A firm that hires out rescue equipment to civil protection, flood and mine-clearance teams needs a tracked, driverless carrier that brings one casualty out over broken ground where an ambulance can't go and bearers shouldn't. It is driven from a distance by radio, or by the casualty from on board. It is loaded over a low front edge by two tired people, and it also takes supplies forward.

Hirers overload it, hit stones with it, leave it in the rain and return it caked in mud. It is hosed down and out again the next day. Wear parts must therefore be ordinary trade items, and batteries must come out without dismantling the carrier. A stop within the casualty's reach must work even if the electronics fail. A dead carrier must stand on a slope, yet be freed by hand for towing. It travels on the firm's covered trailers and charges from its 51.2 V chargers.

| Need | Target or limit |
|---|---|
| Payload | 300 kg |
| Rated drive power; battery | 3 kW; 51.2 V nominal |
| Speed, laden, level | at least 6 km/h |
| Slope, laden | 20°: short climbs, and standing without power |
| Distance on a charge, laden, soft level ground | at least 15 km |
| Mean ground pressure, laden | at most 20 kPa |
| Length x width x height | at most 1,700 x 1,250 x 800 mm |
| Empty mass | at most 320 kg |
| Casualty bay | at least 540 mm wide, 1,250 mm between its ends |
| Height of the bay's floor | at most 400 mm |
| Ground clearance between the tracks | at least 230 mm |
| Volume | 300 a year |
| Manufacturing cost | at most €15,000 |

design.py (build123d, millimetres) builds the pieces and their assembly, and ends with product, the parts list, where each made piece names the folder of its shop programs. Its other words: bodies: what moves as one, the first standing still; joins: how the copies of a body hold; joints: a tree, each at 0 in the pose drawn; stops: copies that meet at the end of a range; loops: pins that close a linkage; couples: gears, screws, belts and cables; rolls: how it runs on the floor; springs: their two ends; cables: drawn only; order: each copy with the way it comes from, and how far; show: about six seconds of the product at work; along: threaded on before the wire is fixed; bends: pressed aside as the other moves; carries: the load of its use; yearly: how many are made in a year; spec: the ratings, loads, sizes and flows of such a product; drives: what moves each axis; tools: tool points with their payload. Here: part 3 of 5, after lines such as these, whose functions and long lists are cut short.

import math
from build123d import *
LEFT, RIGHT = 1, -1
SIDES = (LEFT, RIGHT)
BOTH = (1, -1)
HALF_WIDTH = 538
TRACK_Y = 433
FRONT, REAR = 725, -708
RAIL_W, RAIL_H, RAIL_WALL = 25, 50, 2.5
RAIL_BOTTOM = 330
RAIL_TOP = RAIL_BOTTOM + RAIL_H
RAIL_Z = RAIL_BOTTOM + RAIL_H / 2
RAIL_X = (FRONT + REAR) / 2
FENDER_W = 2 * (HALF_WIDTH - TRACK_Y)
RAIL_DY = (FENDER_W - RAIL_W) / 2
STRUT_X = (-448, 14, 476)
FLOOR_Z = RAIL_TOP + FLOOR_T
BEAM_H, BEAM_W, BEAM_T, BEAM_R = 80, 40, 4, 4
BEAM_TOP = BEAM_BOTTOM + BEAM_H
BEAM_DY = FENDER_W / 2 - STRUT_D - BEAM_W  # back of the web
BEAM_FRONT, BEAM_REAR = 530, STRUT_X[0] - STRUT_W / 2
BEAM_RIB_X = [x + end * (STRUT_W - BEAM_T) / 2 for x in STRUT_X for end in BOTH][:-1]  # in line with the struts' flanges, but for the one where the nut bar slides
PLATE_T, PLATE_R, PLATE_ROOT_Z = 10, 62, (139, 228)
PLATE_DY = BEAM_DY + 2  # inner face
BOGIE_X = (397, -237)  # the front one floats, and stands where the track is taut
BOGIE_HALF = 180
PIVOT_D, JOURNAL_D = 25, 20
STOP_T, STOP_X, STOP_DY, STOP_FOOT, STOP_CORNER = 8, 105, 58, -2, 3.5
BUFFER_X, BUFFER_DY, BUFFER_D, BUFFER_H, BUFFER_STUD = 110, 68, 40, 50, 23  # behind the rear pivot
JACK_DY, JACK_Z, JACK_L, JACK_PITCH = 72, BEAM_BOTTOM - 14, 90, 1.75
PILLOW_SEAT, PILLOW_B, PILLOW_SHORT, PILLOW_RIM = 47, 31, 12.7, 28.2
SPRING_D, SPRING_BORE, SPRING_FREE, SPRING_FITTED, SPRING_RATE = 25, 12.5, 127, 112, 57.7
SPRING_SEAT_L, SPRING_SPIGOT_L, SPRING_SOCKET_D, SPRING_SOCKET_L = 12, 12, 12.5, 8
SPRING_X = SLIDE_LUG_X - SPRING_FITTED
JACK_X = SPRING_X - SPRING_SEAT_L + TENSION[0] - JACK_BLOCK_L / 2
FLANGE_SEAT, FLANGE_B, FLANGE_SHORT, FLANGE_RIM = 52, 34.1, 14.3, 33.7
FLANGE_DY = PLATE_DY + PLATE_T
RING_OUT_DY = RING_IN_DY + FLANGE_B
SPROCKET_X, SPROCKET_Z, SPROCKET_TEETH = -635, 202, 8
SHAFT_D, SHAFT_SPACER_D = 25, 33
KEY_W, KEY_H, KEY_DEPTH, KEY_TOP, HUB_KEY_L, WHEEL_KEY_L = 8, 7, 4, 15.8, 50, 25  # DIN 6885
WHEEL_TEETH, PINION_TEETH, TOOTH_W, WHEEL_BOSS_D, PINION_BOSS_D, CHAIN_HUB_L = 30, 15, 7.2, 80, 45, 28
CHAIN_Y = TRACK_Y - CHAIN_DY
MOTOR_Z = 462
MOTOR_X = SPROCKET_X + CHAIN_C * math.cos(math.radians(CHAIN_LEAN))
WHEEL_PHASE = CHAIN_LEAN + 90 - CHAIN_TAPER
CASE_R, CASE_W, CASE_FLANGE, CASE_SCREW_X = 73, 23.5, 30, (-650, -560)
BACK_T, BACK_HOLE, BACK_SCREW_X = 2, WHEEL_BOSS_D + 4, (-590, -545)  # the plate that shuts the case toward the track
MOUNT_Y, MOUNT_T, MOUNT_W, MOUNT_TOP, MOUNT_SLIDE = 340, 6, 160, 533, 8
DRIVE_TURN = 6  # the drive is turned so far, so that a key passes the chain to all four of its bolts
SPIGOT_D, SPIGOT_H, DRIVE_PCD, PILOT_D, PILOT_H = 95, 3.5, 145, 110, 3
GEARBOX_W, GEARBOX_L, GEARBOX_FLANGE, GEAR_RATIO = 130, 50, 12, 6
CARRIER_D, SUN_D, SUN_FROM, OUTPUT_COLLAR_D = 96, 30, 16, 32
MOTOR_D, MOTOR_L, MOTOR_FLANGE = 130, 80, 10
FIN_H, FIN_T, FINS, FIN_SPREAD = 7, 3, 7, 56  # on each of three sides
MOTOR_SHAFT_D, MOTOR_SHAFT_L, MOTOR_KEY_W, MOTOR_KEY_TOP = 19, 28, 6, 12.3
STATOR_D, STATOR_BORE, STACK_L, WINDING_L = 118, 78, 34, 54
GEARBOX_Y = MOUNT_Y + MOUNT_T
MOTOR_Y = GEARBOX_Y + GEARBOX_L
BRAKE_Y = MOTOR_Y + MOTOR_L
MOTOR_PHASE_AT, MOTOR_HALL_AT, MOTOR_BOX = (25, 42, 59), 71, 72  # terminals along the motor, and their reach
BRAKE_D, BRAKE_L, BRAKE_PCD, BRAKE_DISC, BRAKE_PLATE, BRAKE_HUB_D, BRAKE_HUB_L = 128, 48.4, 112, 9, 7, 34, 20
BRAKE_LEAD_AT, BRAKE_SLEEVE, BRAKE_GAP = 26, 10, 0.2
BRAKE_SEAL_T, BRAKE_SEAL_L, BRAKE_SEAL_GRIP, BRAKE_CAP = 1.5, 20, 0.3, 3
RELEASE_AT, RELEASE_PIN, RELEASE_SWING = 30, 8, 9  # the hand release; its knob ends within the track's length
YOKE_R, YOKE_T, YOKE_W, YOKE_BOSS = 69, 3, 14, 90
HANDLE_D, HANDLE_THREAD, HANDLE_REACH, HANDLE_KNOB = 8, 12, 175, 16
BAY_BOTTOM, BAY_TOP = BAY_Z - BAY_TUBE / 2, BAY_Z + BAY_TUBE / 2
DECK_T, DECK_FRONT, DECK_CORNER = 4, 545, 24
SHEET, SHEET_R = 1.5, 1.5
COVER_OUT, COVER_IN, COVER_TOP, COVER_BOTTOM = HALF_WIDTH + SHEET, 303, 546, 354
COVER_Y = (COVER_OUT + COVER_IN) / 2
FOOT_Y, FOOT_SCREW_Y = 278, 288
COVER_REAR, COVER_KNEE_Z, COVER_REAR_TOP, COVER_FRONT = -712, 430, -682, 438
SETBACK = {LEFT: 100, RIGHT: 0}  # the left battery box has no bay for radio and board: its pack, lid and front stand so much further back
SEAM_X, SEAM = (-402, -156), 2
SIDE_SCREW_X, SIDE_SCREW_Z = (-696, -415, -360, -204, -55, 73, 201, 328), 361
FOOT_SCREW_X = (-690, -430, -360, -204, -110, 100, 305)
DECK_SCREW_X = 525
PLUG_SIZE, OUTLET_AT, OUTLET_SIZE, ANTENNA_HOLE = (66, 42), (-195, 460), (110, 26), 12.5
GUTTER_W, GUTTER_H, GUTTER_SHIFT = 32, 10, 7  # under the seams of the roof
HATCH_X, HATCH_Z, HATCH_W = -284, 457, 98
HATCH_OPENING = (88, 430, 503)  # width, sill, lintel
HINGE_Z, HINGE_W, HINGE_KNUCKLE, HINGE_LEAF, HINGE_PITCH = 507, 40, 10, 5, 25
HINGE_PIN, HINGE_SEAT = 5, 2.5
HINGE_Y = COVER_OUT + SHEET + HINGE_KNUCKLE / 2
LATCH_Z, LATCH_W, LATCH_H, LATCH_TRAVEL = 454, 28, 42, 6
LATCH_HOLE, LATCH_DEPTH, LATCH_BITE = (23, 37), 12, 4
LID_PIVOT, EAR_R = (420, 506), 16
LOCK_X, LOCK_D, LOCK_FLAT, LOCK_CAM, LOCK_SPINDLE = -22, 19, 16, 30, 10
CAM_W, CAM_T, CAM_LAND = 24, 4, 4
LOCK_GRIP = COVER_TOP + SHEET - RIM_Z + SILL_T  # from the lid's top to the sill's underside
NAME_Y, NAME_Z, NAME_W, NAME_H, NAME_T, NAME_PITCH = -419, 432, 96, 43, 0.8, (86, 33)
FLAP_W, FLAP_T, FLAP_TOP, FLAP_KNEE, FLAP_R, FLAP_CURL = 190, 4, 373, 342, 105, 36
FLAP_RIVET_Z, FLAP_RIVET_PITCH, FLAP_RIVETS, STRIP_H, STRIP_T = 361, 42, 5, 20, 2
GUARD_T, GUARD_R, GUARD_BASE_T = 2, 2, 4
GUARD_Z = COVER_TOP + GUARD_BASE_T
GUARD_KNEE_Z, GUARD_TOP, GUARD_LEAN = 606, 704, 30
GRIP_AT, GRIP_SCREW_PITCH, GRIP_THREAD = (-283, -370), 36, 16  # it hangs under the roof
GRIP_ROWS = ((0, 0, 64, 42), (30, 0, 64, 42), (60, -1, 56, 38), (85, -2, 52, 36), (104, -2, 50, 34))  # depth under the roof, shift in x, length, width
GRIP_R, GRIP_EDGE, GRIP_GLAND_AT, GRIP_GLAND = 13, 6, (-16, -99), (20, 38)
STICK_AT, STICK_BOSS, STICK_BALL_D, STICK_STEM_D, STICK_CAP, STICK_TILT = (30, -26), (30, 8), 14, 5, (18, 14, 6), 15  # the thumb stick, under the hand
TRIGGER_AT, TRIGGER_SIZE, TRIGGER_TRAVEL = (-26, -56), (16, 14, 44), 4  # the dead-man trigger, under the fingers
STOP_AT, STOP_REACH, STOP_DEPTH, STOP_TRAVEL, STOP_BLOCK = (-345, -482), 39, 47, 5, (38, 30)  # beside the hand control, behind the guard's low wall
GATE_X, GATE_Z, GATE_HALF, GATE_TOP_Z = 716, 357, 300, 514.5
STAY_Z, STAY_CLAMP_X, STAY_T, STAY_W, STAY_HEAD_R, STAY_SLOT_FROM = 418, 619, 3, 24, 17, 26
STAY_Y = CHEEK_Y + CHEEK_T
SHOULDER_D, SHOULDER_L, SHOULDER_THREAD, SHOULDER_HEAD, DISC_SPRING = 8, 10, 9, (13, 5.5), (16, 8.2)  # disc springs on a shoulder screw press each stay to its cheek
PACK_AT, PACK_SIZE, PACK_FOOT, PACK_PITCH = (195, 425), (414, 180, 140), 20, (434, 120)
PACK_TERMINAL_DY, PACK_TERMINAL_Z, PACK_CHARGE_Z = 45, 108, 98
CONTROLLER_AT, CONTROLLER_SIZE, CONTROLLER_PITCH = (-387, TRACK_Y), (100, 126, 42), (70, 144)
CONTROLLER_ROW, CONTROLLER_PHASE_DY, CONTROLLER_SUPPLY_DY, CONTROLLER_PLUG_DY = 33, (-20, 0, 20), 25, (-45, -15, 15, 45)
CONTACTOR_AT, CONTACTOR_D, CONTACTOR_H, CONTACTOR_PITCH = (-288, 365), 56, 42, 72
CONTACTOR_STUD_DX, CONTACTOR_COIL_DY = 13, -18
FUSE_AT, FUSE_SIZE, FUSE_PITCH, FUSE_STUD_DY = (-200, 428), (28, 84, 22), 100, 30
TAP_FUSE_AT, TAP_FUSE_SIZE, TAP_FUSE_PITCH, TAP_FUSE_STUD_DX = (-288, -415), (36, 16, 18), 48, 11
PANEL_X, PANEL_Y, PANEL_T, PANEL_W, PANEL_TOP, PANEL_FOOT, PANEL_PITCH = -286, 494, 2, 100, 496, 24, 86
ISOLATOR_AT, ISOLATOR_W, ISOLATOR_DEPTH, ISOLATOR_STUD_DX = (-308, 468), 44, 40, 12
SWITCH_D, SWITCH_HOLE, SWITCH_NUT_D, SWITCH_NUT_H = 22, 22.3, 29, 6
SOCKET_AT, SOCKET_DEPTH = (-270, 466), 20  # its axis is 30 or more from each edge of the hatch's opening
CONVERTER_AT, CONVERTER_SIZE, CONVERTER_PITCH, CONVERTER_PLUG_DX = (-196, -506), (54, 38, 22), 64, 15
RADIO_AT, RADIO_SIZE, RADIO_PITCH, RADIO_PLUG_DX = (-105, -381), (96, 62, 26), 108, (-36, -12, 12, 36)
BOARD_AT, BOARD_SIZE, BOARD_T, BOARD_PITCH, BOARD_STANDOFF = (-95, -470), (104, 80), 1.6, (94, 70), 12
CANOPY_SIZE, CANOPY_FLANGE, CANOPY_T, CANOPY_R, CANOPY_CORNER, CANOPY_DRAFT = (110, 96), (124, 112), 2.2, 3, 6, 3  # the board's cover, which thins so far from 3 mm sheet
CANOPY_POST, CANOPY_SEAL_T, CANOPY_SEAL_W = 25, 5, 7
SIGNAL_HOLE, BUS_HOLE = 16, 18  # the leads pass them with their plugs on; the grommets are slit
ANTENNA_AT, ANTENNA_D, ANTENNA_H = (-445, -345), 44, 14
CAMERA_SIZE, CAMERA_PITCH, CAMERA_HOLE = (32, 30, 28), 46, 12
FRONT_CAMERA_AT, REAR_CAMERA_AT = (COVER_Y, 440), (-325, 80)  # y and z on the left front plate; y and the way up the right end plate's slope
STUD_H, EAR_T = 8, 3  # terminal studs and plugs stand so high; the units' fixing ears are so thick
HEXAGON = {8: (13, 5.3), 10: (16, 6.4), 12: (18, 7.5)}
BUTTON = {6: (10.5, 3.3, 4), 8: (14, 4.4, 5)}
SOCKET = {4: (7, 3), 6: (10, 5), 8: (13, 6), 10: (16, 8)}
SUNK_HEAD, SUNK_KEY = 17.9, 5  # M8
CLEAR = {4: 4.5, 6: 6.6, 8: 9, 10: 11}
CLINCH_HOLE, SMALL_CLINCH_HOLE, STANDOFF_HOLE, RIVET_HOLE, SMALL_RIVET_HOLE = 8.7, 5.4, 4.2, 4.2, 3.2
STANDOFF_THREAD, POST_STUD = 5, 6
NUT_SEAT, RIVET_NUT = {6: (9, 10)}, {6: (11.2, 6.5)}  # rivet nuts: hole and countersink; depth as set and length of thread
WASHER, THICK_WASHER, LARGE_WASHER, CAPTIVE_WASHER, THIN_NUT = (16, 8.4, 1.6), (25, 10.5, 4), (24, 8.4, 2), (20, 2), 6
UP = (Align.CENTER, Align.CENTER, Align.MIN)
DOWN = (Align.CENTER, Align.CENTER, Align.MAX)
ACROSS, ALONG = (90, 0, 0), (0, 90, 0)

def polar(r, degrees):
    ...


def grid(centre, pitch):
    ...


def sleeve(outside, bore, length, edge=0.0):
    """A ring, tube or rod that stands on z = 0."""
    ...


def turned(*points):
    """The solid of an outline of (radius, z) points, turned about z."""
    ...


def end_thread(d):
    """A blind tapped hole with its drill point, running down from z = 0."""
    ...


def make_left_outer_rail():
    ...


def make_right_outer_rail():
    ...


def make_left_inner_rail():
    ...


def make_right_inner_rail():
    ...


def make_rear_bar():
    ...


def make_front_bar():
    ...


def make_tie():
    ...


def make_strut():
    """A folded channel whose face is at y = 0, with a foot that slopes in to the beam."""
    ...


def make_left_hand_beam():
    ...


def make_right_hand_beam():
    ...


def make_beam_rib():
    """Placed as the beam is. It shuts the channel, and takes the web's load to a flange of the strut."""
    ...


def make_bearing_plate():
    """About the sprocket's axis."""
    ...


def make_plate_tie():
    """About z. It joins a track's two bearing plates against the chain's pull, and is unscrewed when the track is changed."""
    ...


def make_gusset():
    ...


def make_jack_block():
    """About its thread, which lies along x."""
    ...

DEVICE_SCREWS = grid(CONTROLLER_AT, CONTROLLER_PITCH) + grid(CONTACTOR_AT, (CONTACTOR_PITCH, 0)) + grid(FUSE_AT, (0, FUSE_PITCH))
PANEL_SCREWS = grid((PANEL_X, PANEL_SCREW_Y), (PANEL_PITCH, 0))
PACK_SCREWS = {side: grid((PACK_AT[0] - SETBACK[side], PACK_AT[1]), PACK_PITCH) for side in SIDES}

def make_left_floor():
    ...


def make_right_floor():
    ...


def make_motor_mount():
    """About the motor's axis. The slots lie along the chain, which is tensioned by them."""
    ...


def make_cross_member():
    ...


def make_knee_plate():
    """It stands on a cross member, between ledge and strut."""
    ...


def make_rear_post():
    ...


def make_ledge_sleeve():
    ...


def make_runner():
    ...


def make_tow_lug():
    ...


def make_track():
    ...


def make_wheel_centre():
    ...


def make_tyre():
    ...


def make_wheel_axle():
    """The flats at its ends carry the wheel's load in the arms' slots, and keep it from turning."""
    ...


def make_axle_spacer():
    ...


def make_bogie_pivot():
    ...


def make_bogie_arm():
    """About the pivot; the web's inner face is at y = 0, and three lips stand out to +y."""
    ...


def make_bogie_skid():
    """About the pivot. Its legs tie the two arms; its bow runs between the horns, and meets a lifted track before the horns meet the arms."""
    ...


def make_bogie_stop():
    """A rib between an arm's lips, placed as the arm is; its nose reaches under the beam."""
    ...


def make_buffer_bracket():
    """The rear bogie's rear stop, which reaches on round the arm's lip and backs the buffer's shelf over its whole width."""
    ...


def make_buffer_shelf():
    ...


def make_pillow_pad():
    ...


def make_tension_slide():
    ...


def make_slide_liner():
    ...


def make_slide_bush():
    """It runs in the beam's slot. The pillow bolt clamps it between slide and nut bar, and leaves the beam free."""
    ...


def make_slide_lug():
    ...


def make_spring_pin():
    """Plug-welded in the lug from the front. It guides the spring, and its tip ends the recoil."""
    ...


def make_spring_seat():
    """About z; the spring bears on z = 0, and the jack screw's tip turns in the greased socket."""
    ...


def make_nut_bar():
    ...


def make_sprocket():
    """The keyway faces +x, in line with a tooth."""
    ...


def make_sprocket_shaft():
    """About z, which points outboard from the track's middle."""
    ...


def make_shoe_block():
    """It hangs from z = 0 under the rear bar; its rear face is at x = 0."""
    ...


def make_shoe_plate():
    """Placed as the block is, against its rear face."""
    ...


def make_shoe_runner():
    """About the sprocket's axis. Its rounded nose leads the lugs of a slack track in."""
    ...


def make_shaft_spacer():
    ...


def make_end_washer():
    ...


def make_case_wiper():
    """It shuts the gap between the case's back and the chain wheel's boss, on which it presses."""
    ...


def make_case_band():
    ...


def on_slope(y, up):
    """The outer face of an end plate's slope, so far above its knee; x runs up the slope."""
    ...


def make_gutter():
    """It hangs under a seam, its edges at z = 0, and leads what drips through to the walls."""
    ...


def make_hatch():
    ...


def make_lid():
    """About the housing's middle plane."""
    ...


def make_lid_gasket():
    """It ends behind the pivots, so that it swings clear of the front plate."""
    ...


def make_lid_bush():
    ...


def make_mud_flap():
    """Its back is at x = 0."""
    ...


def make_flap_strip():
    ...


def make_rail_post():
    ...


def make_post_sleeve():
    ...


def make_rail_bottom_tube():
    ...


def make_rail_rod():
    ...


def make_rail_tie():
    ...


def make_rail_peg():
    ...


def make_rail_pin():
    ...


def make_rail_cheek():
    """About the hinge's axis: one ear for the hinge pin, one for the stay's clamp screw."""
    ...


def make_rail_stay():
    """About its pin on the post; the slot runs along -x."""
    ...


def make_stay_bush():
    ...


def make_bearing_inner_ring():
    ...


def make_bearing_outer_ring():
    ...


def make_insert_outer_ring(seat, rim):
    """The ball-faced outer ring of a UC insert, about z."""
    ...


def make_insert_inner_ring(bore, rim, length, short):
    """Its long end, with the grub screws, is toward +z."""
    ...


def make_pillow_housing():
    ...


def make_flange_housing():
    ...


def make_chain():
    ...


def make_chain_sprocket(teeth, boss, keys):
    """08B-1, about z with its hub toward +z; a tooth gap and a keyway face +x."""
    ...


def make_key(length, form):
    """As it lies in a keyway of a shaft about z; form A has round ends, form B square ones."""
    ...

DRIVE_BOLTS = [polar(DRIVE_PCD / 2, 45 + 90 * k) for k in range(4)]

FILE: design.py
BRAKE_SCREWS = [polar(BRAKE_PCD / 2, 60 + 120 * k) for k in range(3)]
PINION_END = CHAIN_Y - TOOTH_W / 2 - GEARBOX_Y  # the pinion's inboard face, from the gearbox's
CARRIER_TOP = GEARBOX_L - 8


def make_gearbox_case():
    with BuildPart() as case:
        Cylinder(GEARBOX_W / 2 - 2, GEARBOX_L, align=UP)
        Cylinder(SPIGOT_D / 2, SPIGOT_H, align=DOWN)
        for z, thread in ((0, 10), (GEARBOX_L - GEARBOX_FLANGE, 8)):
            with BuildSketch(Plane.XY.offset(z)):
                RectangleRounded(GEARBOX_W, GEARBOX_W, 10)
                with Locations(*DRIVE_BOLTS):
                    Circle(thread / 2, mode=Mode.SUBTRACT)
            extrude(amount=GEARBOX_FLANGE)
        seal, ring, neck, recess = OUTPUT_COLLAR_D / 2 + 0.05, CARRIER_D / 2 + 2, SUN_D / 2 + 0.05, GEARBOX_L - PILOT_H - 0.2
        add(turned((0, -SPIGOT_H), (seal, -SPIGOT_H), (seal, GEARBOX_FLANGE), (ring, GEARBOX_FLANGE), (ring, CARRIER_TOP), (neck, CARRIER_TOP), (neck, recess), (PILOT_D / 2 + 0.02, recess), (PILOT_D / 2 + 0.02, GEARBOX_L), (0, GEARBOX_L)), mode=Mode.SUBTRACT)
    return case.part


def make_gearbox_output():
    """The planet carrier with its keyed shaft."""
    end, shoulder, low, high = PINION_END + 0.3, PINION_END + CHAIN_HUB_L, GEARBOX_FLANGE + 0.1, CARRIER_TOP - 0.1
    with BuildPart() as output:
        add(turned((0, end), (SHAFT_D / 2 - 0.6, end), (SHAFT_D / 2, end + 0.6), (SHAFT_D / 2, shoulder), (OUTPUT_COLLAR_D / 2, shoulder), (OUTPUT_COLLAR_D / 2, low), (CARRIER_D / 2, low), (CARRIER_D / 2, high),
                   (SUN_D / 2 + 2.05, high), (SUN_D / 2 + 2.05, SUN_FROM), (0, SUN_FROM)))
        with Locations((0, 0, (end + shoulder) / 2)):
            add(make_key(WHEEL_KEY_L, "B"))
        with Locations(Pos(0, 0, end) * Rot(180, 0, 0)):
            add(end_thread(8), mode=Mode.SUBTRACT)
    return output.part


def motor_keyway(low, high, top=MOTOR_KEY_TOP):
    with BuildPart() as way:
        with Locations((0, 0, low)):
            Box(top, MOTOR_KEY_W, high - low, align=(Align.MIN, Align.CENTER, Align.MIN))
    return way.part


def make_gearbox_sun():
    """The sun wheel, whose sleeve takes the motor's shaft."""
    low, high, floor_z = SUN_FROM + 0.1, GEARBOX_L - PILOT_H - 0.5, GEARBOX_L - MOTOR_SHAFT_L - 1
    with BuildPart() as sun:
        add(turned((0, low), (SUN_D / 2 + 2, low), (SUN_D / 2 + 2, CARRIER_TOP - 0.1), (SUN_D / 2, CARRIER_TOP - 0.1), (SUN_D / 2, high), (MOTOR_SHAFT_D / 2, high), (MOTOR_SHAFT_D / 2, floor_z), (0, floor_z)))
        add(motor_keyway(floor_z, high), mode=Mode.SUBTRACT)
    return sun.part


def make_motor_case():
    with BuildPart() as case:
        with BuildSketch():
            RectangleRounded(GEARBOX_W, GEARBOX_W, 10)
            with Locations(*DRIVE_BOLTS):
                Circle(CLEAR[8] / 2, mode=Mode.SUBTRACT)
        extrude(amount=MOTOR_FLANGE)
        Cylinder(MOTOR_D / 2 - 0.5, MOTOR_L, align=UP)
        Cylinder(PILOT_D / 2, PILOT_H, align=DOWN)
        for middle in (90, 180, 270):
            with Locations((0, 0, MOTOR_L)), PolarLocations(MOTOR_D / 2 + FIN_H / 2 - 1, FINS, middle - FIN_SPREAD / 2, FIN_SPREAD, endpoint=True):
                Box(FIN_H, FIN_T, MOTOR_L - MOTOR_FLANGE - 2, align=DOWN)
        with Locations((0, 0, MOTOR_FLANGE + 6)):
            Box(MOTOR_BOX, 28, MOTOR_L - MOTOR_FLANGE - 9, align=(Align.MIN, Align.CENTER, Align.MIN))
        with BuildSketch(Plane.YZ.offset(MOTOR_BOX)):
            with Locations(*[(0, z) for z in (*MOTOR_PHASE_AT, MOTOR_HALL_AT)]):
                Circle(4.5)
        extrude(amount=STUD_H)
        with Locations((0, 0, MOTOR_L / 2)):
            Cylinder(STATOR_D / 2, MOTOR_L - 2 * MOTOR_FLANGE, mode=Mode.SUBTRACT)
        Hole(MOTOR_SHAFT_D / 2 + 0.05)
        with Locations(*[(p.X, p.Y, MOTOR_L) for p in BRAKE_SCREWS]):
            Cylinder(6 / 2, MOTOR_FLANGE + 3, align=DOWN, mode=Mode.SUBTRACT)  # M6
    return case.part


def make_motor_stator():
    with BuildPart() as stator:
        with Locations((0, 0, MOTOR_L / 2)):
            Cylinder(STATOR_D / 2, STACK_L)
            with PolarLocations((STATOR_D + STATOR_BORE) / 4 - 2, 12):
                Box(12, 18, WINDING_L)
        Hole(STATOR_BORE / 2)
    return stator.part


def make_motor_rotor():
    """With its shaft, keyed at both ends."""
    r, drum, low, high, tail = MOTOR_SHAFT_D / 2, STATOR_BORE / 2 - 0.5, MOTOR_FLANGE + 0.1, MOTOR_L - MOTOR_FLANGE - 0.1, MOTOR_L + BRAKE_HUB_L
    near, far = (MOTOR_L - STACK_L) / 2, (MOTOR_L + STACK_L) / 2
    with BuildPart() as rotor:
        add(turned((0, -MOTOR_SHAFT_L), (r, -MOTOR_SHAFT_L), (r, low), (r + 3, low), (r + 3, near), (drum, near), (drum, far), (r + 3, far), (r + 3, high), (r, high), (r, tail), (0, tail)))
        add(motor_keyway(2 - MOTOR_SHAFT_L, -PILOT_H - 2, MOTOR_KEY_TOP - 0.3))
        add(motor_keyway(MOTOR_L + 2, tail - 2, MOTOR_KEY_TOP - 0.3))
    return rotor.part


def make_brake_body():
    low = BRAKE_DISC + BRAKE_PLATE + BRAKE_GAP
    with BuildPart() as body:
        with Locations((0, 0, low)):
            add(sleeve(BRAKE_D, 0, BRAKE_L - low, 1))
            Cylinder(BRAKE_HUB_D / 2 + 0.5, BRAKE_L - low - BRAKE_CAP, align=UP, mode=Mode.SUBTRACT)
        with Locations((0, 0, RELEASE_AT)), GridLocations(0, BRAKE_D + YOKE_W / 2, 1, 2):
            Cylinder(RELEASE_PIN / 2, YOKE_W, rotation=ACROSS)
        with Locations(*BRAKE_SCREWS):
            Cylinder(BRAKE_SLEEVE / 2, low + 1, align=UP)
            Hole(6.4 / 2)
        with Locations((BRAKE_D / 2, 0, BRAKE_LEAD_AT)):
            Cylinder(3, 2 * STUD_H, rotation=ALONG)
    return body.part


def make_brake_seal():
    """A rubber band over the linings and the air gap; it is stretched over the body, and pressed against the motor's face."""
    bore = BRAKE_D - 2 * BRAKE_SEAL_GRIP
    with BuildPart() as seal:
        with Locations((0, 0, -BRAKE_SEAL_GRIP)):
            add(sleeve(bore + 2 * BRAKE_SEAL_T, bore, BRAKE_SEAL_L + BRAKE_SEAL_GRIP))
    return seal.part

def make_brake_yoke():
    """The hand release, which rocks on the body's pins and draws the plate off the linings."""
    r = YOKE_R + YOKE_T / 2
    with BuildPart() as yoke:
        with BuildSketch(Plane.XY.offset(RELEASE_AT)):
            with BuildLine():
                Line((YOKE_W / 2, r), (0, r))
                CenterArc((0, 0), r, 90, 180)
                Line((0, -r), (YOKE_W / 2, -r))
            trace(line_width=YOKE_T)
        extrude(amount=YOKE_W / 2, both=True)
        with Locations((0, 0, RELEASE_AT)):
            Cylinder(RELEASE_PIN / 2 + 0.1, 3 * r, rotation=ACROSS, mode=Mode.SUBTRACT)
        with Locations(Location((-YOKE_BOSS, 0, RELEASE_AT), ALONG)):
            Cylinder(YOKE_W / 2 - 0.5, YOKE_BOSS - r, align=UP)
            Cylinder(HANDLE_D / 2, HANDLE_THREAD, align=UP, mode=Mode.SUBTRACT)  # M8
    return yoke.part


def make_brake_handle():
    with BuildPart() as handle:
        with Locations(Location((-HANDLE_REACH, 0, RELEASE_AT), ALONG)):
            Sphere(HANDLE_KNOB / 2)
            Cylinder(HANDLE_D / 2, HANDLE_REACH - YOKE_BOSS + HANDLE_THREAD, align=UP)
    return handle.part


def make_brake_plate():
    with BuildPart() as plate:
        with BuildSketch(Plane.XY.offset(BRAKE_DISC)):
            Circle(BRAKE_D / 2 - 0.5)
            Circle(BRAKE_HUB_D / 2 + 0.5, mode=Mode.SUBTRACT)
            with Locations(*BRAKE_SCREWS):
                Circle(BRAKE_SLEEVE / 2 + 0.2, mode=Mode.SUBTRACT)
        extrude(amount=BRAKE_PLATE)
    return plate.part


def make_brake_rotor():
    with BuildPart() as rotor:
        Cylinder((BRAKE_PCD - BRAKE_SLEEVE) / 2 - 1, BRAKE_DISC, align=UP)
        Cylinder(BRAKE_HUB_D / 2, BRAKE_HUB_L, align=UP)
        Hole(MOTOR_SHAFT_D / 2)
        add(motor_keyway(0, BRAKE_HUB_L), mode=Mode.SUBTRACT)
    return rotor.part


# ---------------------------------------------------------------- bought: fittings of the housings

def hinge_leaf(way, thick, knuckles, gaps):
    """About the hinge's axis, x; the leaf lies along y, its face on z = 0."""
    with BuildPart() as leaf:
        with BuildSketch():
            RectangleRounded(HINGE_W, HINGE_W, 4)
            split(bisect_by=Plane((0, 0, 0), z_dir=(0, way, 0)))
            with Locations(*grid((0, way * HINGE_PITCH / 2), (HINGE_PITCH, 0))):
                Circle(RIVET_HOLE / 2, mode=Mode.SUBTRACT)
        extrude(amount=thick, dir=(0, 0, -1))
        with Locations(*grid((0, way * HINGE_PITCH / 2), (HINGE_PITCH, 0))):
            Cylinder(4.6, thick - HINGE_SEAT, align=DOWN, mode=Mode.SUBTRACT)
        for places, play, mode in ((gaps, 0.1, Mode.SUBTRACT), (knuckles, 0, Mode.ADD)):
            for x, length in places:
                with Locations((x, 0, 0)):
                    Cylinder(HINGE_KNUCKLE / 2 + 2 * play, length + 2 * play, rotation=ALONG, mode=mode)
        Cylinder(HINGE_PIN / 2, HINGE_W, rotation=ALONG, mode=Mode.ADD if way == 1 else Mode.SUBTRACT)
    return leaf.part


OUTER_KNUCKLES, INNER_KNUCKLE = [(end * 3 * HINGE_W / 8, HINGE_W / 4) for end in BOTH], [(0, HINGE_W / 2 - 0.2)]


def make_hinge_fixed_leaf():
    return hinge_leaf(1, HINGE_LEAF + SHEET, OUTER_KNUCKLES, INNER_KNUCKLE)


def make_hinge_moving_leaf():
    return hinge_leaf(-1, HINGE_LEAF, INNER_KNUCKLE, OUTER_KNUCKLES)


LATCH_POCKET, TONGUE_W, TONGUE_T, TONGUE_Z = (18, 28), 14, 3, -2 * SHEET - 0.7


def make_latch_body():
    """The hatch's outer face is at z = 0, and y points up."""
    half_w, half_h = (size / 2 - 0.1 for size in LATCH_HOLE)
    with BuildPart() as body:
        with BuildSketch():
            RectangleRounded(LATCH_W, LATCH_H, 2)
        extrude(amount=2)
        with BuildSketch(Plane.YZ):
            Polygon((-half_h, 0), (-half_h, -LATCH_DEPTH), (half_h - 3, -LATCH_DEPTH), (half_h - 0.3, -2), (half_h, 0), align=None)
        extrude(amount=half_w, both=True)
        with BuildSketch(Plane.XZ):
            Polygon((half_w, -SHEET - 0.2), (half_w + 0.6, -SHEET - 0.2), (half_w, -SHEET - 4), align=None)  # the barbs that snap behind the hatch
            mirror(about=Plane.YZ)
        extrude(amount=6, both=True)
        with Locations((0, 0, 2 - LATCH_DEPTH)):
            Box(*LATCH_POCKET, LATCH_DEPTH, align=UP, mode=Mode.SUBTRACT)
        with Locations((0, -half_h, TONGUE_Z + 0.1)):
            Box(TONGUE_W + 0.2, half_h, TONGUE_T + 0.2, align=DOWN, mode=Mode.SUBTRACT)
    return body.part


def make_latch_slide():
    width, length = LATCH_POCKET[0] - 0.2, LATCH_POCKET[1] - LATCH_TRAVEL
    tip = HATCH_OPENING[1] - LATCH_BITE - LATCH_Z
    with BuildPart() as slide:
        with Locations((0, -LATCH_TRAVEL / 2, 1.5)):
            Box(width, length, LATCH_DEPTH - 0.6, align=DOWN)
            Box(width - 4, length - 5, LATCH_DEPTH - 4, align=DOWN, mode=Mode.SUBTRACT)
        with BuildSketch(Plane.YZ):
            root = 1 - LATCH_POCKET[1] / 2
            Polygon((root, TONGUE_Z), (tip, TONGUE_Z), (tip, TONGUE_Z - 0.5), (tip + 4, TONGUE_Z - TONGUE_T), (root, TONGUE_Z - TONGUE_T), align=None)
        extrude(amount=TONGUE_W / 2, both=True)
    return slide.part


def make_lock_barrel():
    """The lid's top is at z = 0."""
    with BuildPart() as barrel:
        with BuildSketch():
            Circle(LOCK_D / 2)
            Rectangle(2 * LOCK_D, LOCK_FLAT, mode=Mode.INTERSECT)
        extrude(amount=0.1 - LOCK_GRIP)
        Cone(14, 12.5, 4, align=UP)
        Hole(LOCK_SPINDLE / 2 + 0.05)
    return barrel.part


def make_lock_wing():
    with BuildPart() as wing:
        add(turned((0, -LOCK_GRIP), (LOCK_SPINDLE / 2, -LOCK_GRIP), (LOCK_SPINDLE / 2, 4.1), (10, 4.1), (9, 8), (0, 8)))
        with BuildSketch(Plane.XY.offset(6)):
            SlotOverall(40, 7)
        extrude(amount=9)
        fillet(wing.edges().group_by(Axis.Z)[-1], 2)
        with Locations((0, 0, -LOCK_GRIP)):
            Box(7, 7, CAM_T, align=DOWN)
    return wing.part


def make_lock_nut():
    with BuildPart() as nut:
        with BuildSketch(Plane.XY.offset(-SHEET)):
            RegularPolygon(12, 6, major_radius=False)
            Circle(LOCK_D / 2, mode=Mode.SUBTRACT)
        extrude(amount=-4)
    return nut.part


def make_lock_cam():
    """With the head of its screw."""
    with BuildPart() as cam:
        with BuildSketch(Plane.XY.offset(-LOCK_GRIP)):
            with Locations(((CAM_W / 2 - LOCK_CAM) / 2, 0)):
                SlotOverall(LOCK_CAM + CAM_W / 2, CAM_W)
            Rectangle(7, 7, mode=Mode.SUBTRACT)
        extrude(amount=-CAM_T)
        with BuildSketch(Plane.YZ.offset(-LOCK_D / 2)):
            Polygon((CAM_LAND / 2, -LOCK_GRIP), (CAM_W / 2, -LOCK_GRIP), (CAM_W / 2, 0.3 - LOCK_GRIP - CAM_T), align=None)  # ramps that draw the lid down
            mirror(about=Plane.YZ)
        extrude(amount=-LOCK_CAM, mode=Mode.SUBTRACT)
        with Locations((0, 0, -LOCK_GRIP - CAM_T)):
            Cylinder(6, 3, align=DOWN)
    return cam.part


def make_grommet(hole, bore, panel):
    """The panel's face is at z = 0. Its slit is left off"""
    r, lip = hole / 2, 2
    return turned((r + 0.5, lip), (r + 1.5, 0), (r, 0), (r, -panel), (r + 1, -panel), (r - 0.5, -panel - lip), (bore / 2, -panel - lip), (bore / 2, lip))


def make_blanking_plug(length, width):
    """For an oblong hole in a cover, whose face is at z = 0."""
    with BuildPart() as plug:
        for z, wider, height, taper in ((0, 6, 2, 25), (0, 0, -SHEET, 0), (-SHEET, 1.6, -1.2, 40)):  # flange, neck and barb
            with BuildSketch(Plane.XY.offset(z)):
                SlotOverall(length + wider, width + wider)
            extrude(amount=height, taper=taper)
        with BuildSketch(Plane.XY.offset(1)):
            SlotOverall(length - 6, width - 6)
        extrude(amount=-4 * SHEET, mode=Mode.SUBTRACT)
    return plug.part


def make_bogie_buffer():
    """It hangs from z = 0 on its stud."""
    with BuildPart() as buffer:
        Cylinder(BUFFER_D / 2, BUFFER_H, align=DOWN)
        fillet(buffer.edges().group_by(Axis.Z)[0], 6)
        Cylinder(8 / 2, BUFFER_STUD, align=UP)  # M8
    return buffer.part


def make_recoil_spring():
    return sleeve(SPRING_D, SPRING_BORE, SPRING_FITTED)


# ---------------------------------------------------------------- bought: electrics but for the hand control

def floor_unit(size, pitch, studs):
    """A sealed box on a plate with fixing ears, and (x, y, diameter) studs or plugs on its top."""
    length, width, height = size
    with BuildPart() as unit:
        with BuildSketch():
            RectangleRounded(length, width, 4)
        extrude(amount=height)
        chamfer(unit.edges().group_by(Axis.Z)[-1], 1.5)
        with BuildSketch():
            RectangleRounded(max(length, pitch[0] + 12), max(width, pitch[1] + 12), 4)
            with Locations(*grid((0, 0), pitch)):
                Circle(CLEAR[4] / 2, mode=Mode.SUBTRACT)
        extrude(amount=EAR_T)
        for x, y, d in studs:
            with Locations((x, y, height)):
                Cylinder(d / 2, STUD_H, align=UP)
    return unit.part


def make_controller():
    length, width, height = CONTROLLER_SIZE
    studs = [(-CONTROLLER_ROW, y, 10) for y in CONTROLLER_PHASE_DY] + [(CONTROLLER_ROW, end * CONTROLLER_SUPPLY_DY, 12) for end in BOTH] + [(0, y, 12) for y in CONTROLLER_PLUG_DY]
    with BuildPart() as controller:
        add(floor_unit(CONTROLLER_SIZE, CONTROLLER_PITCH, studs))
        with Locations((0, 0, 8)), GridLocations(length, 10, 2, 11):
            Box(12, 5, height, align=UP, mode=Mode.SUBTRACT)  # cooling fins
    return controller.part


def make_contactor():
    with BuildPart() as contactor:
        Cylinder(CONTACTOR_D / 2, CONTACTOR_H, align=UP)
        fillet(contactor.edges().group_by(Axis.Z)[-1], 3)
        with BuildSketch():
            SlotCenterToCenter(CONTACTOR_PITCH, 14)
            with GridLocations(CONTACTOR_PITCH, 0, 2, 1):
                Circle(CLEAR[4] / 2, mode=Mode.SUBTRACT)
        extrude(amount=EAR_T)
        with BuildSketch(Plane.XY.offset(CONTACTOR_H)):
            with GridLocations(2 * CONTACTOR_STUD_DX, 0, 2, 1):
                Circle(6)
            with Locations((0, CONTACTOR_COIL_DY)):
                Circle(4)
        extrude(amount=STUD_H)
    return contactor.part


def make_fuse():
    return floor_unit(FUSE_SIZE, (0, FUSE_PITCH), [(0, end * FUSE_STUD_DY, 12) for end in BOTH])


def make_tap_fuse():
    return floor_unit(TAP_FUSE_SIZE, (TAP_FUSE_PITCH, 0), [(end * TAP_FUSE_STUD_DX, 0, 8) for end in BOTH])


def make_converter():
    return floor_unit(CONVERTER_SIZE, (CONVERTER_PITCH, 0), [(end * CONVERTER_PLUG_DX, 0, 12) for end in BOTH])


def make_radio():
    return floor_unit(RADIO_SIZE, (RADIO_PITCH, 0), [(x, 0, 12) for x in RADIO_PLUG_DX])


def make_camera():
    """It looks along z; its lead leaves at the back."""
    with BuildPart() as camera:
        add(floor_unit(CAMERA_SIZE, (CAMERA_PITCH, 0), [(0, 0, 22)]))
        with Locations((0, 0, CAMERA_SIZE[2] + STUD_H)):
            Cone(6, 9, 2, align=DOWN, mode=Mode.SUBTRACT)
        Cylinder(4.5, STUD_H, align=DOWN)
    return camera.part


def make_pack():
    length, width, height = PACK_SIZE
    with BuildPart() as pack:
        Box(length, width, height, align=UP)
        fillet(pack.edges().filter_by(Axis.X).group_by(Axis.Z)[-1], 5)
        with BuildSketch():
            RectangleRounded(length + 2 * PACK_FOOT - 1, width - 20, 4)
            with GridLocations(*PACK_PITCH, 2, 2):
                Circle(CLEAR[6] / 2, mode=Mode.SUBTRACT)
        extrude(amount=EAR_T)
        with BuildSketch(Plane.YZ.offset(-length / 2)):
            with Locations(*grid((0, PACK_TERMINAL_Z), (2 * PACK_TERMINAL_DY, 0)), (0, PACK_CHARGE_Z)):
                Circle(7)
        extrude(amount=-STUD_H)
        with Locations((0, 0, height)), GridLocations(length - 110, 0, 2, 1):
            Box(36, 110, 36, mode=Mode.SUBTRACT)  # hand holds
            Box(12, 110, 6, align=DOWN)
    return pack.part


def make_panel_nut():
    with BuildPart() as nut:
        add(sleeve(SWITCH_NUT_D, SWITCH_D, SWITCH_NUT_H))
        with PolarLocations(SWITCH_NUT_D / 2, 12):
            Hole(1.4)
    return nut.part


def make_isolator_body():
    """The panel's face is at z = 0."""
    with BuildPart() as body:
        with BuildSketch(Plane.XY.offset(-PANEL_T)):
            RectangleRounded(ISOLATOR_W, ISOLATOR_W, 6)
        extrude(amount=-ISOLATOR_DEPTH)
        with Locations((0, 0, -PANEL_T - ISOLATOR_DEPTH)), GridLocations(2 * ISOLATOR_STUD_DX, 0, 2, 1):
            Cylinder(6, STUD_H, align=DOWN)
        with Locations((0, 0, -PANEL_T)):
            add(sleeve(SWITCH_D, 10.1, PANEL_T + 10))
    return body.part


def make_isolator_knob():
    with BuildPart() as knob:
        add(turned((0, 0.1 - PANEL_T), (5, 0.1 - PANEL_T), (5, 10.1), (15, 10.1), (14, 14), (0, 14)))
        with BuildSketch(Plane.XY.offset(12)):
            SlotOverall(40, 9, rotation=90)
        extrude(amount=14)
        fillet(knob.edges().group_by(Axis.Z)[-1], 2)
    return knob.part


def make_charge_socket():
    with BuildPart() as socket:
        add(turned((0, -SOCKET_DEPTH), (SWITCH_D / 2, -SOCKET_DEPTH), (SWITCH_D / 2, 0), (14, 0), (14, 3), (11, 3), (11, 12), (9, 12), (9, 2), (0, 2)))
        with Locations((0, 0, 2)), GridLocations(8, 0, 2, 1):
            Cylinder(1.8, 8, align=UP)
    return socket.part


def make_stop_body():
    """The guard's base is at z = 0."""
    return turned((0, -13), (SWITCH_D / 2, -13), (SWITCH_D / 2, 0), (14.75, 0), (14.75, 10), (13.75, 11), (9.1, 11), (9.1, 10 - STOP_TRAVEL), (0, 10 - STOP_TRAVEL))


def make_stop_head():
    with BuildPart() as head:
        with Locations((0, 0, STOP_REACH)):
            Cylinder(20, 19, align=DOWN)
        fillet(head.edges().group_by(Axis.Z)[-1], 9.5)
        with Locations((0, 0, 10)):
            Cylinder(9, STOP_REACH - 12, align=UP)
    return head.part


def make_stop_contacts():
    with BuildPart() as contacts:
        with BuildSketch(Plane.XY.offset(-13)):
            RectangleRounded(*STOP_BLOCK, 4)
        extrude(amount=13 - STOP_DEPTH)
    return contacts.part


STICK_PIVOT = Location((STICK_AT[0], 0, STICK_AT[1]), ALONG)


def make_stick_grip():
    """It hangs from z = 0, with the thumb stick's bezel in front, the trigger's pocket behind and the lead's gland at its foot."""
    with BuildPart() as grip:
        for depth, x, length, width in GRIP_ROWS:
            with BuildSketch(Plane.XY.offset(-depth)), Locations((x, 0)):
                RectangleRounded(length, width, GRIP_R)
        loft()
        fillet(grip.edges().group_by(Axis.Z)[0], GRIP_EDGE)
        with Locations((GRIP_GLAND_AT[0], 0, GRIP_GLAND_AT[1])):
            add(sleeve(GRIP_GLAND[0], 0, GRIP_GLAND[1], 2).moved(Pos(0, 0, -GRIP_GLAND[1] / 2)), rotation=ACROSS)
        with Locations(STICK_PIVOT):
            (bezel, height), stem = STICK_BOSS, STICK_STEM_D / 2 / math.cos(math.radians(STICK_TILT))
            Cylinder(bezel / 2, 2 * height)
            Sphere(STICK_BALL_D / 2 + 0.05, mode=Mode.SUBTRACT)
            Cone(stem, stem + height * math.tan(math.radians(STICK_TILT)), height, align=UP, mode=Mode.SUBTRACT)
        with Locations((TRIGGER_AT[0] + TRIGGER_TRAVEL / 2, 0, TRIGGER_AT[1])):
            Box(TRIGGER_SIZE[0] + TRIGGER_TRAVEL, *[size + 0.4 for size in TRIGGER_SIZE[1:]], mode=Mode.SUBTRACT)
        with GridLocations(GRIP_SCREW_PITCH, 0, 2, 1):
            Cylinder(6 / 2, GRIP_THREAD, align=DOWN, mode=Mode.SUBTRACT)  # M6
    return grip.part


def make_stick_lever():
    """About its ball, along z."""
    d, rise, thick = STICK_CAP
    with BuildPart() as lever:
        with Locations((0, 0, rise)):
            Cylinder(d / 2, thick, align=UP)
        fillet(lever.edges().group_by(Axis.Z)[-1], thick / 2)
        Cylinder(STICK_STEM_D / 2, rise, align=UP)
        Sphere(STICK_BALL_D / 2)
    return lever.part


def make_stick_trigger():
    with BuildPart() as trigger:
        with Locations((TRIGGER_AT[0], 0, TRIGGER_AT[1])):
            Box(*TRIGGER_SIZE)
        fillet(trigger.edges().group_by(Axis.X)[0], 4)
    return trigger.part


def make_antenna():
    with BuildPart() as antenna:
        Cylinder(ANTENNA_D / 2, ANTENNA_H, align=UP)
        fillet(antenna.edges().group_by(Axis.Z)[-1], 8)
        Cylinder(12 / 2, 12, align=DOWN)  # M12
    return antenna.part


# ---------------------------------------------------------------- bought: fasteners, the shank toward -z

def shank(d, length):
    return turned((0, 0), (d / 2, 0), (d / 2, 0.1 * d - length), (0.4 * d, -length), (0, -length))


def hexagon(flats, height):
    with BuildPart() as head:
        with BuildSketch():
            RegularPolygon(flats / 2, 6, major_radius=False)
        extrude(amount=height)
        Cone(0.48 * flats + 1.73 * height, 0.48 * flats, height, align=UP, mode=Mode.INTERSECT)
    return head.part


def make_hex_bolt(d, length):
    with BuildPart() as bolt:
        add(hexagon(*HEXAGON[d]))
        add(shank(d, length))
    return bolt.part


def make_flange_bolt(length):
    """M10, DIN 6921."""
    with BuildPart() as bolt:
        add(hexagon(15, 9.2))
        add(turned((0, 0), (11.15, 0), (11.15, 1.5), (7.5, 3.1), (0, 3.1)))
        add(shank(10, length))
    return bolt.part


def with_washer(screw):
    """A screw with its captive washer, which stands on z = 0."""
    outside, thick = CAPTIVE_WASHER
    with BuildPart() as bolt:
        Cylinder(outside / 2, thick, align=UP)
        with Locations((0, 0, thick)):
            add(screw)
    return bolt.part


def keyed_screw(head, d, length, key, depth):
    with BuildPart() as screw:
        add(head)
        add(shank(d, length))
        with BuildSketch(Plane.XY.offset(head.bounding_box().max.Z)):
            RegularPolygon(key / 2, 6, major_radius=False)
        extrude(amount=-depth, mode=Mode.SUBTRACT)
    return screw.part


def dome(across, height, flat):
    with BuildPart() as head:
        with BuildSketch(Plane.XZ):
            with BuildLine():
                Polyline((flat / 2, height), (0, height), (0, 0), (across / 2, 0), (across / 2, 0.15 * height))
                RadiusArc((across / 2, 0.15 * height), (flat / 2, height), -0.6 * across)
            make_face()
        revolve(axis=Axis.Z)
    return head.part


def make_button_screw(d, length):
    across, height, key = BUTTON[d]
    return keyed_screw(dome(across, height, 1.2 * key), d, length, key, 0.6 * height)


def make_cap_screw(d, length):
    across, key = SOCKET[d]
    return keyed_screw(turned((0, 0), (across / 2, 0), (across / 2, 0.9 * d), (0.45 * across, d), (0, d)), d, length, key, 0.55 * d)


def make_sunk_screw(length):
    """M8; the top of its head is at z = 0."""
    return keyed_screw(turned((0, 0), (SUNK_HEAD / 2, 0), (0, -SUNK_HEAD / 2)), 8, length, SUNK_KEY, 3)


def make_shoulder_screw():
    """M6; its shoulder stands on z = 0."""
    head, top = SHOULDER_HEAD[0] / 2, SHOULDER_L + SHOULDER_HEAD[1]
    return keyed_screw(turned((0, 0), (SHOULDER_D / 2, 0), (SHOULDER_D / 2, SHOULDER_L), (head, SHOULDER_L), (head, top - 0.5), (head - 0.5, top), (0, top)), 6, SHOULDER_THREAD, 4, 3.3)


def make_clamp_spring():
    return sleeve(*DISC_SPRING, SHOULDER_L - STAY_T - LARGE_WASHER[2])  # seven discs, pressed from 7.35 to 5 and drawn as one ring


def make_board_screw():
    with BuildPart() as screw:
        add(turned((0, 0), (2.8, 0), (2.8, 1.1), (1.6, 2.4), (0, 2.4)))
        add(shank(3, 6))
        with Locations((0, 0, 2.4)), PolarLocations(0, 2, 0, 180):
            Box(3, 0.7, 1.4, align=DOWN, mode=Mode.SUBTRACT)
    return screw.part


def make_thin_nut():
    """M12."""
    with BuildPart() as nut:
        add(hexagon(HEXAGON[12][0], THIN_NUT))
        Hole(12 / 2)
    return nut.part


def make_nylon_nut():
    """M8, with a nylon ring."""
    with BuildPart() as nut:
        add(hexagon(HEXAGON[8][0], 6.8))
        with Locations((0, 0, 6.8)):
            Cone(6.1, 5.2, 2.4, align=UP)
        Hole(8 / 2)
    return nut.part


def make_clinch_nut(d, hole, outside, height):
    return turned((d / 2, -0.9), (hole / 2, -0.9), (hole / 2, 0), (outside / 2, 0), (outside / 2, height), (d / 2, height))


def make_rivet_nut(d, wall):
    """As set, flush with z = 0."""
    (hole, head), (depth, length) = NUT_SEAT[d], RIVET_NUT[d]
    r, neck, collar, fold = hole / 2, 0.4 * hole, 0.67 * hole, -wall - 0.2 * d
    return turned((neck, 0), (head / 2, 0), (r, r - head / 2), (r, -wall), (collar, -wall), (collar, fold), (r, fold), (r, -depth), (d / 2, -depth), (d / 2, length - depth), (neck, length - depth))


def make_standoff():
    floor_z = BOARD_STANDOFF - STANDOFF_THREAD  # the head that clinches it into the sheet is left off
    return turned((0, 0), (STANDOFF_HOLE / 2, 0), (STANDOFF_HOLE / 2, BOARD_STANDOFF), (3 / 2, BOARD_STANDOFF), (3 / 2, floor_z), (0, floor_z))


def make_board_post():
    with BuildPart() as post:
        with BuildSketch():
            RegularPolygon(5.5 / 2, 6, major_radius=False)
        extrude(amount=CANOPY_POST)
        add(shank(3, POST_STUD))
        with Locations((0, 0, CANOPY_POST)):
            Cylinder(3 / 2, POST_STUD, align=DOWN, mode=Mode.SUBTRACT)
    return post.part


def make_blind_rivet(d, grip):
    """As set."""
    head, bulb = 1.05 * d, 0.72 * d
    return turned((0, 0), (0.3 * d, 0), (0.3 * d, 0.42 * d), (0.7 * d, 0.35 * d), (head, 0.15 * d), (head, 0), (d / 2, 0), (d / 2, -grip), (bulb, -grip), (bulb, -grip - 0.4 * d), (d / 2, -grip - d), (0, -grip - d))


# ---------------------------------------------------------------- places; in each list the left side comes first

FORE, AFT, PORT, STARBOARD, RISE, FALL = (1, 0, 0), (-1, 0, 0), (0, 1, 0), (0, -1, 0), (0, 0, 1), (0, 0, -1)


def across(x, y, z, way, turn=0):
    """A place whose z points across the carrier, to +y or -y, and whose x is turned up from straight ahead."""
    along = polar(1, turn)
    return Plane((x, y, z), x_dir=(along.X, 0, along.Y), z_dir=(0, way, 0)).location


def upright(x, y, z, way):
    """A place on a wall: z points out of it and y up."""
    return Plane((x, y, z), x_dir=Vector(RISE).cross(Vector(way)), z_dir=way).location


def hanging(x, y, z):
    return Location((x, y, z), (180, 0, 0))


TRACKS = [side * TRACK_Y for side in SIDES]
FACES = [(y, way) for y in TRACKS for way in BOTH]  # the two faces of each track frame
BOGIES = [(x, y) for y in TRACKS for x in BOGIE_X]
WHEELS = [(x + end * BOGIE_HALF, y) for x, y in BOGIES for end in BOTH]
WHEEL_FACES = [(x, y, way) for x, y in WHEELS for way in BOTH]
BOGIE_FACES = [(x, y, way) for x, y in BOGIES for way in BOTH]
BOGIE_STOPS = [(x + end * STOP_X, y, way) for x, y, way in BOGIE_FACES for end in (BOTH if x == BOGIE_X[0] else (1,))]
SHAFTS = [across(SPROCKET_X, side * TRACK_Y, SPROCKET_Z, side, WHEEL_PHASE) for side in SIDES]
FLANGES = [across(SPROCKET_X, y + way * FLANGE_DY, SPROCKET_Z, way) for y, way in FACES]
SHAFT_ENDS = [place for side in SIDES for place in (
    across(SPROCKET_X, side * (TRACK_Y + RING_OUT_DY), SPROCKET_Z, side),
    across(SPROCKET_X, side * (CHAIN_Y - TOOTH_W / 2), SPROCKET_Z, -side),
    across(MOTOR_X, side * (CHAIN_Y - TOOTH_W / 2), MOTOR_Z, -side))]
GUSSETS = [place for side in SIDES for place in (
    *[Location((BEAM_REAR, side * TRACK_Y + way * FLANGE_DY, BEAM_TOP - BEAM_T / 2), (90 - 90 * way, 0, 0)) for way in BOTH],
    *[Plane((MOTOR_X + end * (MOUNT_W / 2 - BEAM_T), side * GEARBOX_Y, FLOOR_Z), x_dir=FALL, z_dir=(side, 0, 0)).location for end in BOTH])]
GEARBOXES, MOTORS, BRAKES = ([across(MOTOR_X, side * y, MOTOR_Z, side, DRIVE_TURN) for side in SIDES] for y in (GEARBOX_Y, MOTOR_Y, BRAKE_Y))
HINGES = [upright(HATCH_X, side * HINGE_Y, HINGE_Z, (0, side, 0)) for side in SIDES]
LATCHES = [upright(HATCH_X, side * (COVER_OUT + SHEET), LATCH_Z, (0, side, 0)) for side in SIDES]
GUTTERS = [*[(SEAM_X[0] + GUTTER_SHIFT, side) for side in SIDES], (SEAM_X[1] - GUTTER_SHIFT, RIGHT)]
LOCKS = [Pos(LOCK_X - SETBACK[side], side * COVER_Y, COVER_TOP + SHEET) for side in SIDES]
LID_PIVOTS = [across(LID_PIVOT[0] - SETBACK[side], side * y, LID_PIVOT[1], side * way) for side in SIDES for y, way in ((COVER_OUT, 1), (COVER_IN, -1))]
ISOLATORS, SOCKETS = ([upright(x, side * PANEL_Y, z, (0, side, 0)) for side in SIDES] for x, z in (ISOLATOR_AT, SOCKET_AT))
STOP_BUTTON, GRIP = Pos(*STOP_AT, GUARD_Z), Pos(*GRIP_AT, GUARD_TOP - GUARD_T)
CAMERAS = [upright(COVER_FRONT - SETBACK[LEFT], *FRONT_CAMERA_AT, FORE), on_slope(*REAR_CAMERA_AT).location]
CLAMPS = [across(STAY_CLAMP_X, side * STAY_Y, GATE_Z, side) for side in SIDES]
FLAP_RIVETS_DY = [(k - (FLAP_RIVETS - 1) / 2) * FLAP_RIVET_PITCH for k in range(FLAP_RIVETS)]
UNIT_SCREWS = [place for side in SIDES for place in (*[Pos(x, side * y, FLOOR_Z + EAR_T) for x, y in DEVICE_SCREWS], *[Pos(x, side * y, FLOOR_Z + PANEL_T) for x, y in PANEL_SCREWS])]
TUBE_NUTS = [place for side in SIDES for place in (
    *[across(x, side * HALF_WIDTH, SIDE_SCREW_Z, side) for x in SIDE_SCREW_X],
    *[Pos(x, side * FOOT_SCREW_Y, BAY_TOP) for x in (*FOOT_SCREW_X, DECK_SCREW_X)],
    *[hanging(x, side * FOOT_SCREW_Y, BAY_BOTTOM) for x in CASE_SCREW_X],
    *[hanging(x, side * (TRACK_Y - RAIL_DY), RAIL_BOTTOM) for x in BACK_SCREW_X])]
JACK_HEAD_X = SPRING_X - SPRING_SEAT_L + SPRING_SOCKET_L - JACK_L

if __name__ == "__main__":
    rear_bar, front_bar, tie, strut = make_rear_bar(), make_front_bar(), make_tie(), make_strut()
    left_hand_beam, right_hand_beam, beam_rib, bearing_plate, plate_tie, gusset = make_left_hand_beam(), make_right_hand_beam(), make_beam_rib(), make_bearing_plate(), make_plate_tie(), make_gusset()
    jack_block, motor_mount, cross_member, runner, knee_plate, rear_post, tow_lug = make_jack_block(), make_motor_mount(), make_cross_member(), make_runner(), make_knee_plate(), make_rear_post(), make_tow_lug()
    track, wheel_centre, tyre, wheel_axle, axle_spacer = make_track(), make_wheel_centre(), make_tyre(), make_wheel_axle(), make_axle_spacer()
    bogie_arm, bogie_pivot, bogie_stop, pillow_pad = make_bogie_arm(), make_bogie_pivot(), make_bogie_stop(), make_pillow_pad()
    bogie_skid, buffer_bracket, buffer_shelf, bogie_buffer = make_bogie_skid(), make_buffer_bracket(), make_buffer_shelf(), make_bogie_buffer()
    tension_slide, slide_lug, nut_bar, slide_liner, slide_bush = make_tension_slide(), make_slide_lug(), make_nut_bar(), make_slide_liner(), make_slide_bush()
    spring_pin, spring_seat, recoil_spring = make_spring_pin(), make_spring_seat(), make_recoil_spring()
    sprocket, sprocket_shaft = make_sprocket(), make_sprocket_shaft()
    shoe_block, shoe_plate, shoe_runner = make_shoe_block(), make_shoe_plate(), make_shoe_runner()

    shaft_spacer, end_washer, case_band, case_wiper, gutter = make_shaft_spacer(), make_end_washer(), make_case_band(), make_case_wiper(), make_gutter()
    hatch, lid, lid_gasket, lid_bush, mud_flap, flap_strip = make_hatch(), make_lid(), make_lid_gasket(), make_lid_bush(), make_mud_flap(), make_flap_strip()
    rail_post, rail_bottom_tube, rail_rod, rail_tie, rail_peg, rail_pin = make_rail_post(), make_rail_bottom_tube(), make_rail_rod(), make_rail_tie(), make_rail_peg(), make_rail_pin()
    rail_cheek, rail_stay, stay_bush, ledge_sleeve, post_sleeve = make_rail_cheek(), make_rail_stay(), make_stay_bush(), make_ledge_sleeve(), make_post_sleeve()

    bearing_inner_ring, bearing_outer_ring, pillow_housing, flange_housing = make_bearing_inner_ring(), make_bearing_outer_ring(), make_pillow_housing(), make_flange_housing()
    pillow_outer_ring, pillow_inner_ring = make_insert_outer_ring(PILLOW_SEAT, PILLOW_RIM), make_insert_inner_ring(JOURNAL_D, PILLOW_RIM, PILLOW_B, PILLOW_SHORT)
    flange_outer_ring, flange_inner_ring = make_insert_outer_ring(FLANGE_SEAT, FLANGE_RIM), make_insert_inner_ring(SHAFT_D, FLANGE_RIM, FLANGE_B, FLANGE_SHORT)
    chain, chain_wheel, chain_pinion = make_chain(), make_chain_sprocket(WHEEL_TEETH, WHEEL_BOSS_D, 2), make_chain_sprocket(PINION_TEETH, PINION_BOSS_D, 1)
    hub_key, wheel_key = make_key(HUB_KEY_L, "A"), make_key(WHEEL_KEY_L, "B")
    gearbox_case, gearbox_output, gearbox_sun = make_gearbox_case(), make_gearbox_output(), make_gearbox_sun()
    motor_case, motor_stator, motor_rotor = make_motor_case(), make_motor_stator(), make_motor_rotor()
    brake_body, brake_plate, brake_rotor, brake_seal, brake_yoke, brake_handle = make_brake_body(), make_brake_plate(), make_brake_rotor(), make_brake_seal(), make_brake_yoke(), make_brake_handle()
    fixed_leaf, moving_leaf, latch_body, latch_slide = make_hinge_fixed_leaf(), make_hinge_moving_leaf(), make_latch_body(), make_latch_slide()
    lock_barrel, lock_wing, lock_nut, lock_cam = make_lock_barrel(), make_lock_wing(), make_lock_nut(), make_lock_cam()
    deck_grommet, cover_plug = make_grommet(BUS_HOLE, 12, DECK_T), make_blanking_plug(*PLUG_SIZE)
    pack, controller, contactor, fuse, camera = make_pack(), make_controller(), make_contactor(), make_fuse(), make_camera()
    isolator_body, isolator_knob, charge_socket, panel_nut = make_isolator_body(), make_isolator_knob(), make_charge_socket(), make_panel_nut()
    signal_grommet, bus_grommet = make_grommet(SIGNAL_HOLE, 4, CANOPY_T), make_grommet(BUS_HOLE, 6, CANOPY_T)
    axle_bolt, pivot_bolt, jack_screw, cheek_bolt = (make_hex_bolt(*size) for size in ((10, 20), (8, 16), (12, JACK_L), (8, 50)))
    pillow_bolt, flange_bolt, gearbox_bolt, end_bolt = make_flange_bolt(35), with_washer(make_hex_bolt(10, 25)), with_washer(make_cap_screw(10, 20)), make_sunk_screw(20)
    short_screw, button_screw, foot_screw, stay_screw = (make_button_screw(*size) for size in ((6, 10), (6, 16), (6, 20), (8, 80)))
    unit_screw, motor_screw, brake_screw, tie_screw = (make_cap_screw(*size) for size in ((4, 8), (8, 20), (6, 60), (10, 25)))
    thin_nut, nylon_nut, standoff, board_post, board_screw = make_thin_nut(), make_nylon_nut(), make_standoff(), make_board_post(), make_board_screw()
    clinch_nut, unit_nut, tube_nut = make_clinch_nut(6, CLINCH_HOLE, 11, 4), make_clinch_nut(4, SMALL_CLINCH_HOLE, 7.9, 2), make_rivet_nut(6, RAIL_WALL)
    washer, thick_washer, large_washer, clamp_spring, clamp_bolt = sleeve(*WASHER), sleeve(*THICK_WASHER), sleeve(*LARGE_WASHER), make_clamp_spring(), make_shoulder_screw()
    flap_rivet, hinge_rivet, name_rivet = make_blind_rivet(4, STRIP_T + FLAP_T + RAIL_WALL), make_blind_rivet(4, HINGE_SEAT + SHEET), make_blind_rivet(3, NAME_T + SHEET)

    assembly = Compound(children=[
        Location((RAIL_X, TRACK_Y + RAIL_DY, RAIL_Z)) * make_left_outer_rail(),  # Left outer rail-1
        Location((RAIL_X, -TRACK_Y - RAIL_DY, RAIL_Z)) * make_right_outer_rail(),  # Right outer rail-1
        Location((RAIL_X, TRACK_Y - RAIL_DY, RAIL_Z)) * make_left_inner_rail(),  # Left inner rail-1
        Location((RAIL_X, RAIL_DY - TRACK_Y, RAIL_Z)) * make_right_inner_rail(),  # Right inner rail-1
        *[Location((REAR + RAIL_W / 2, y, RAIL_Z), 90) * rear_bar for y in TRACKS],  # Rear bar
        *[Location((FRONT - RAIL_W / 2, y, RAIL_Z), -90) * front_bar for y in TRACKS],  # Front bar
        *[Location((x, y, RAIL_Z), 90) * tie for y in TRACKS for x in STRUT_X],  # Tie
        *[Location((x, y + way * FENDER_W / 2, 0), 90 - 90 * way) * strut for y, way in FACES for x in STRUT_X],  # Strut
        *[Location((0, y + BEAM_DY, 0)) * left_hand_beam for y in TRACKS],  # Left-hand beam
        *[Location((0, y - BEAM_DY, 0)) * right_hand_beam for y in TRACKS],  # Right-hand beam
        *[Location((x, y + way * BEAM_DY, 0), 90 - 90 * way) * beam_rib for y, way in FACES for x in BEAM_RIB_X],  # Beam rib
        *[Location((SPROCKET_X, y + way * (PLATE_DY + PLATE_T / 2), SPROCKET_Z)) * bearing_plate for y, way in FACES],  # Bearing plate
        *[place * gusset for place in GUSSETS],  # Gusset
        *[Location((JACK_X, y + way * JACK_DY, JACK_Z)) * jack_block for y, way in FACES],  # Jack block
        Location((0, 0, RAIL_TOP)) * make_left_floor(),  # Left floor-1
        Location((0, 0, RAIL_TOP)) * make_right_floor(),  # Right floor-1
        *[hanging(x, side * y, RAIL_TOP) * clinch_nut for side in SIDES for x, y in PACK_SCREWS[side]],  # Floor nut
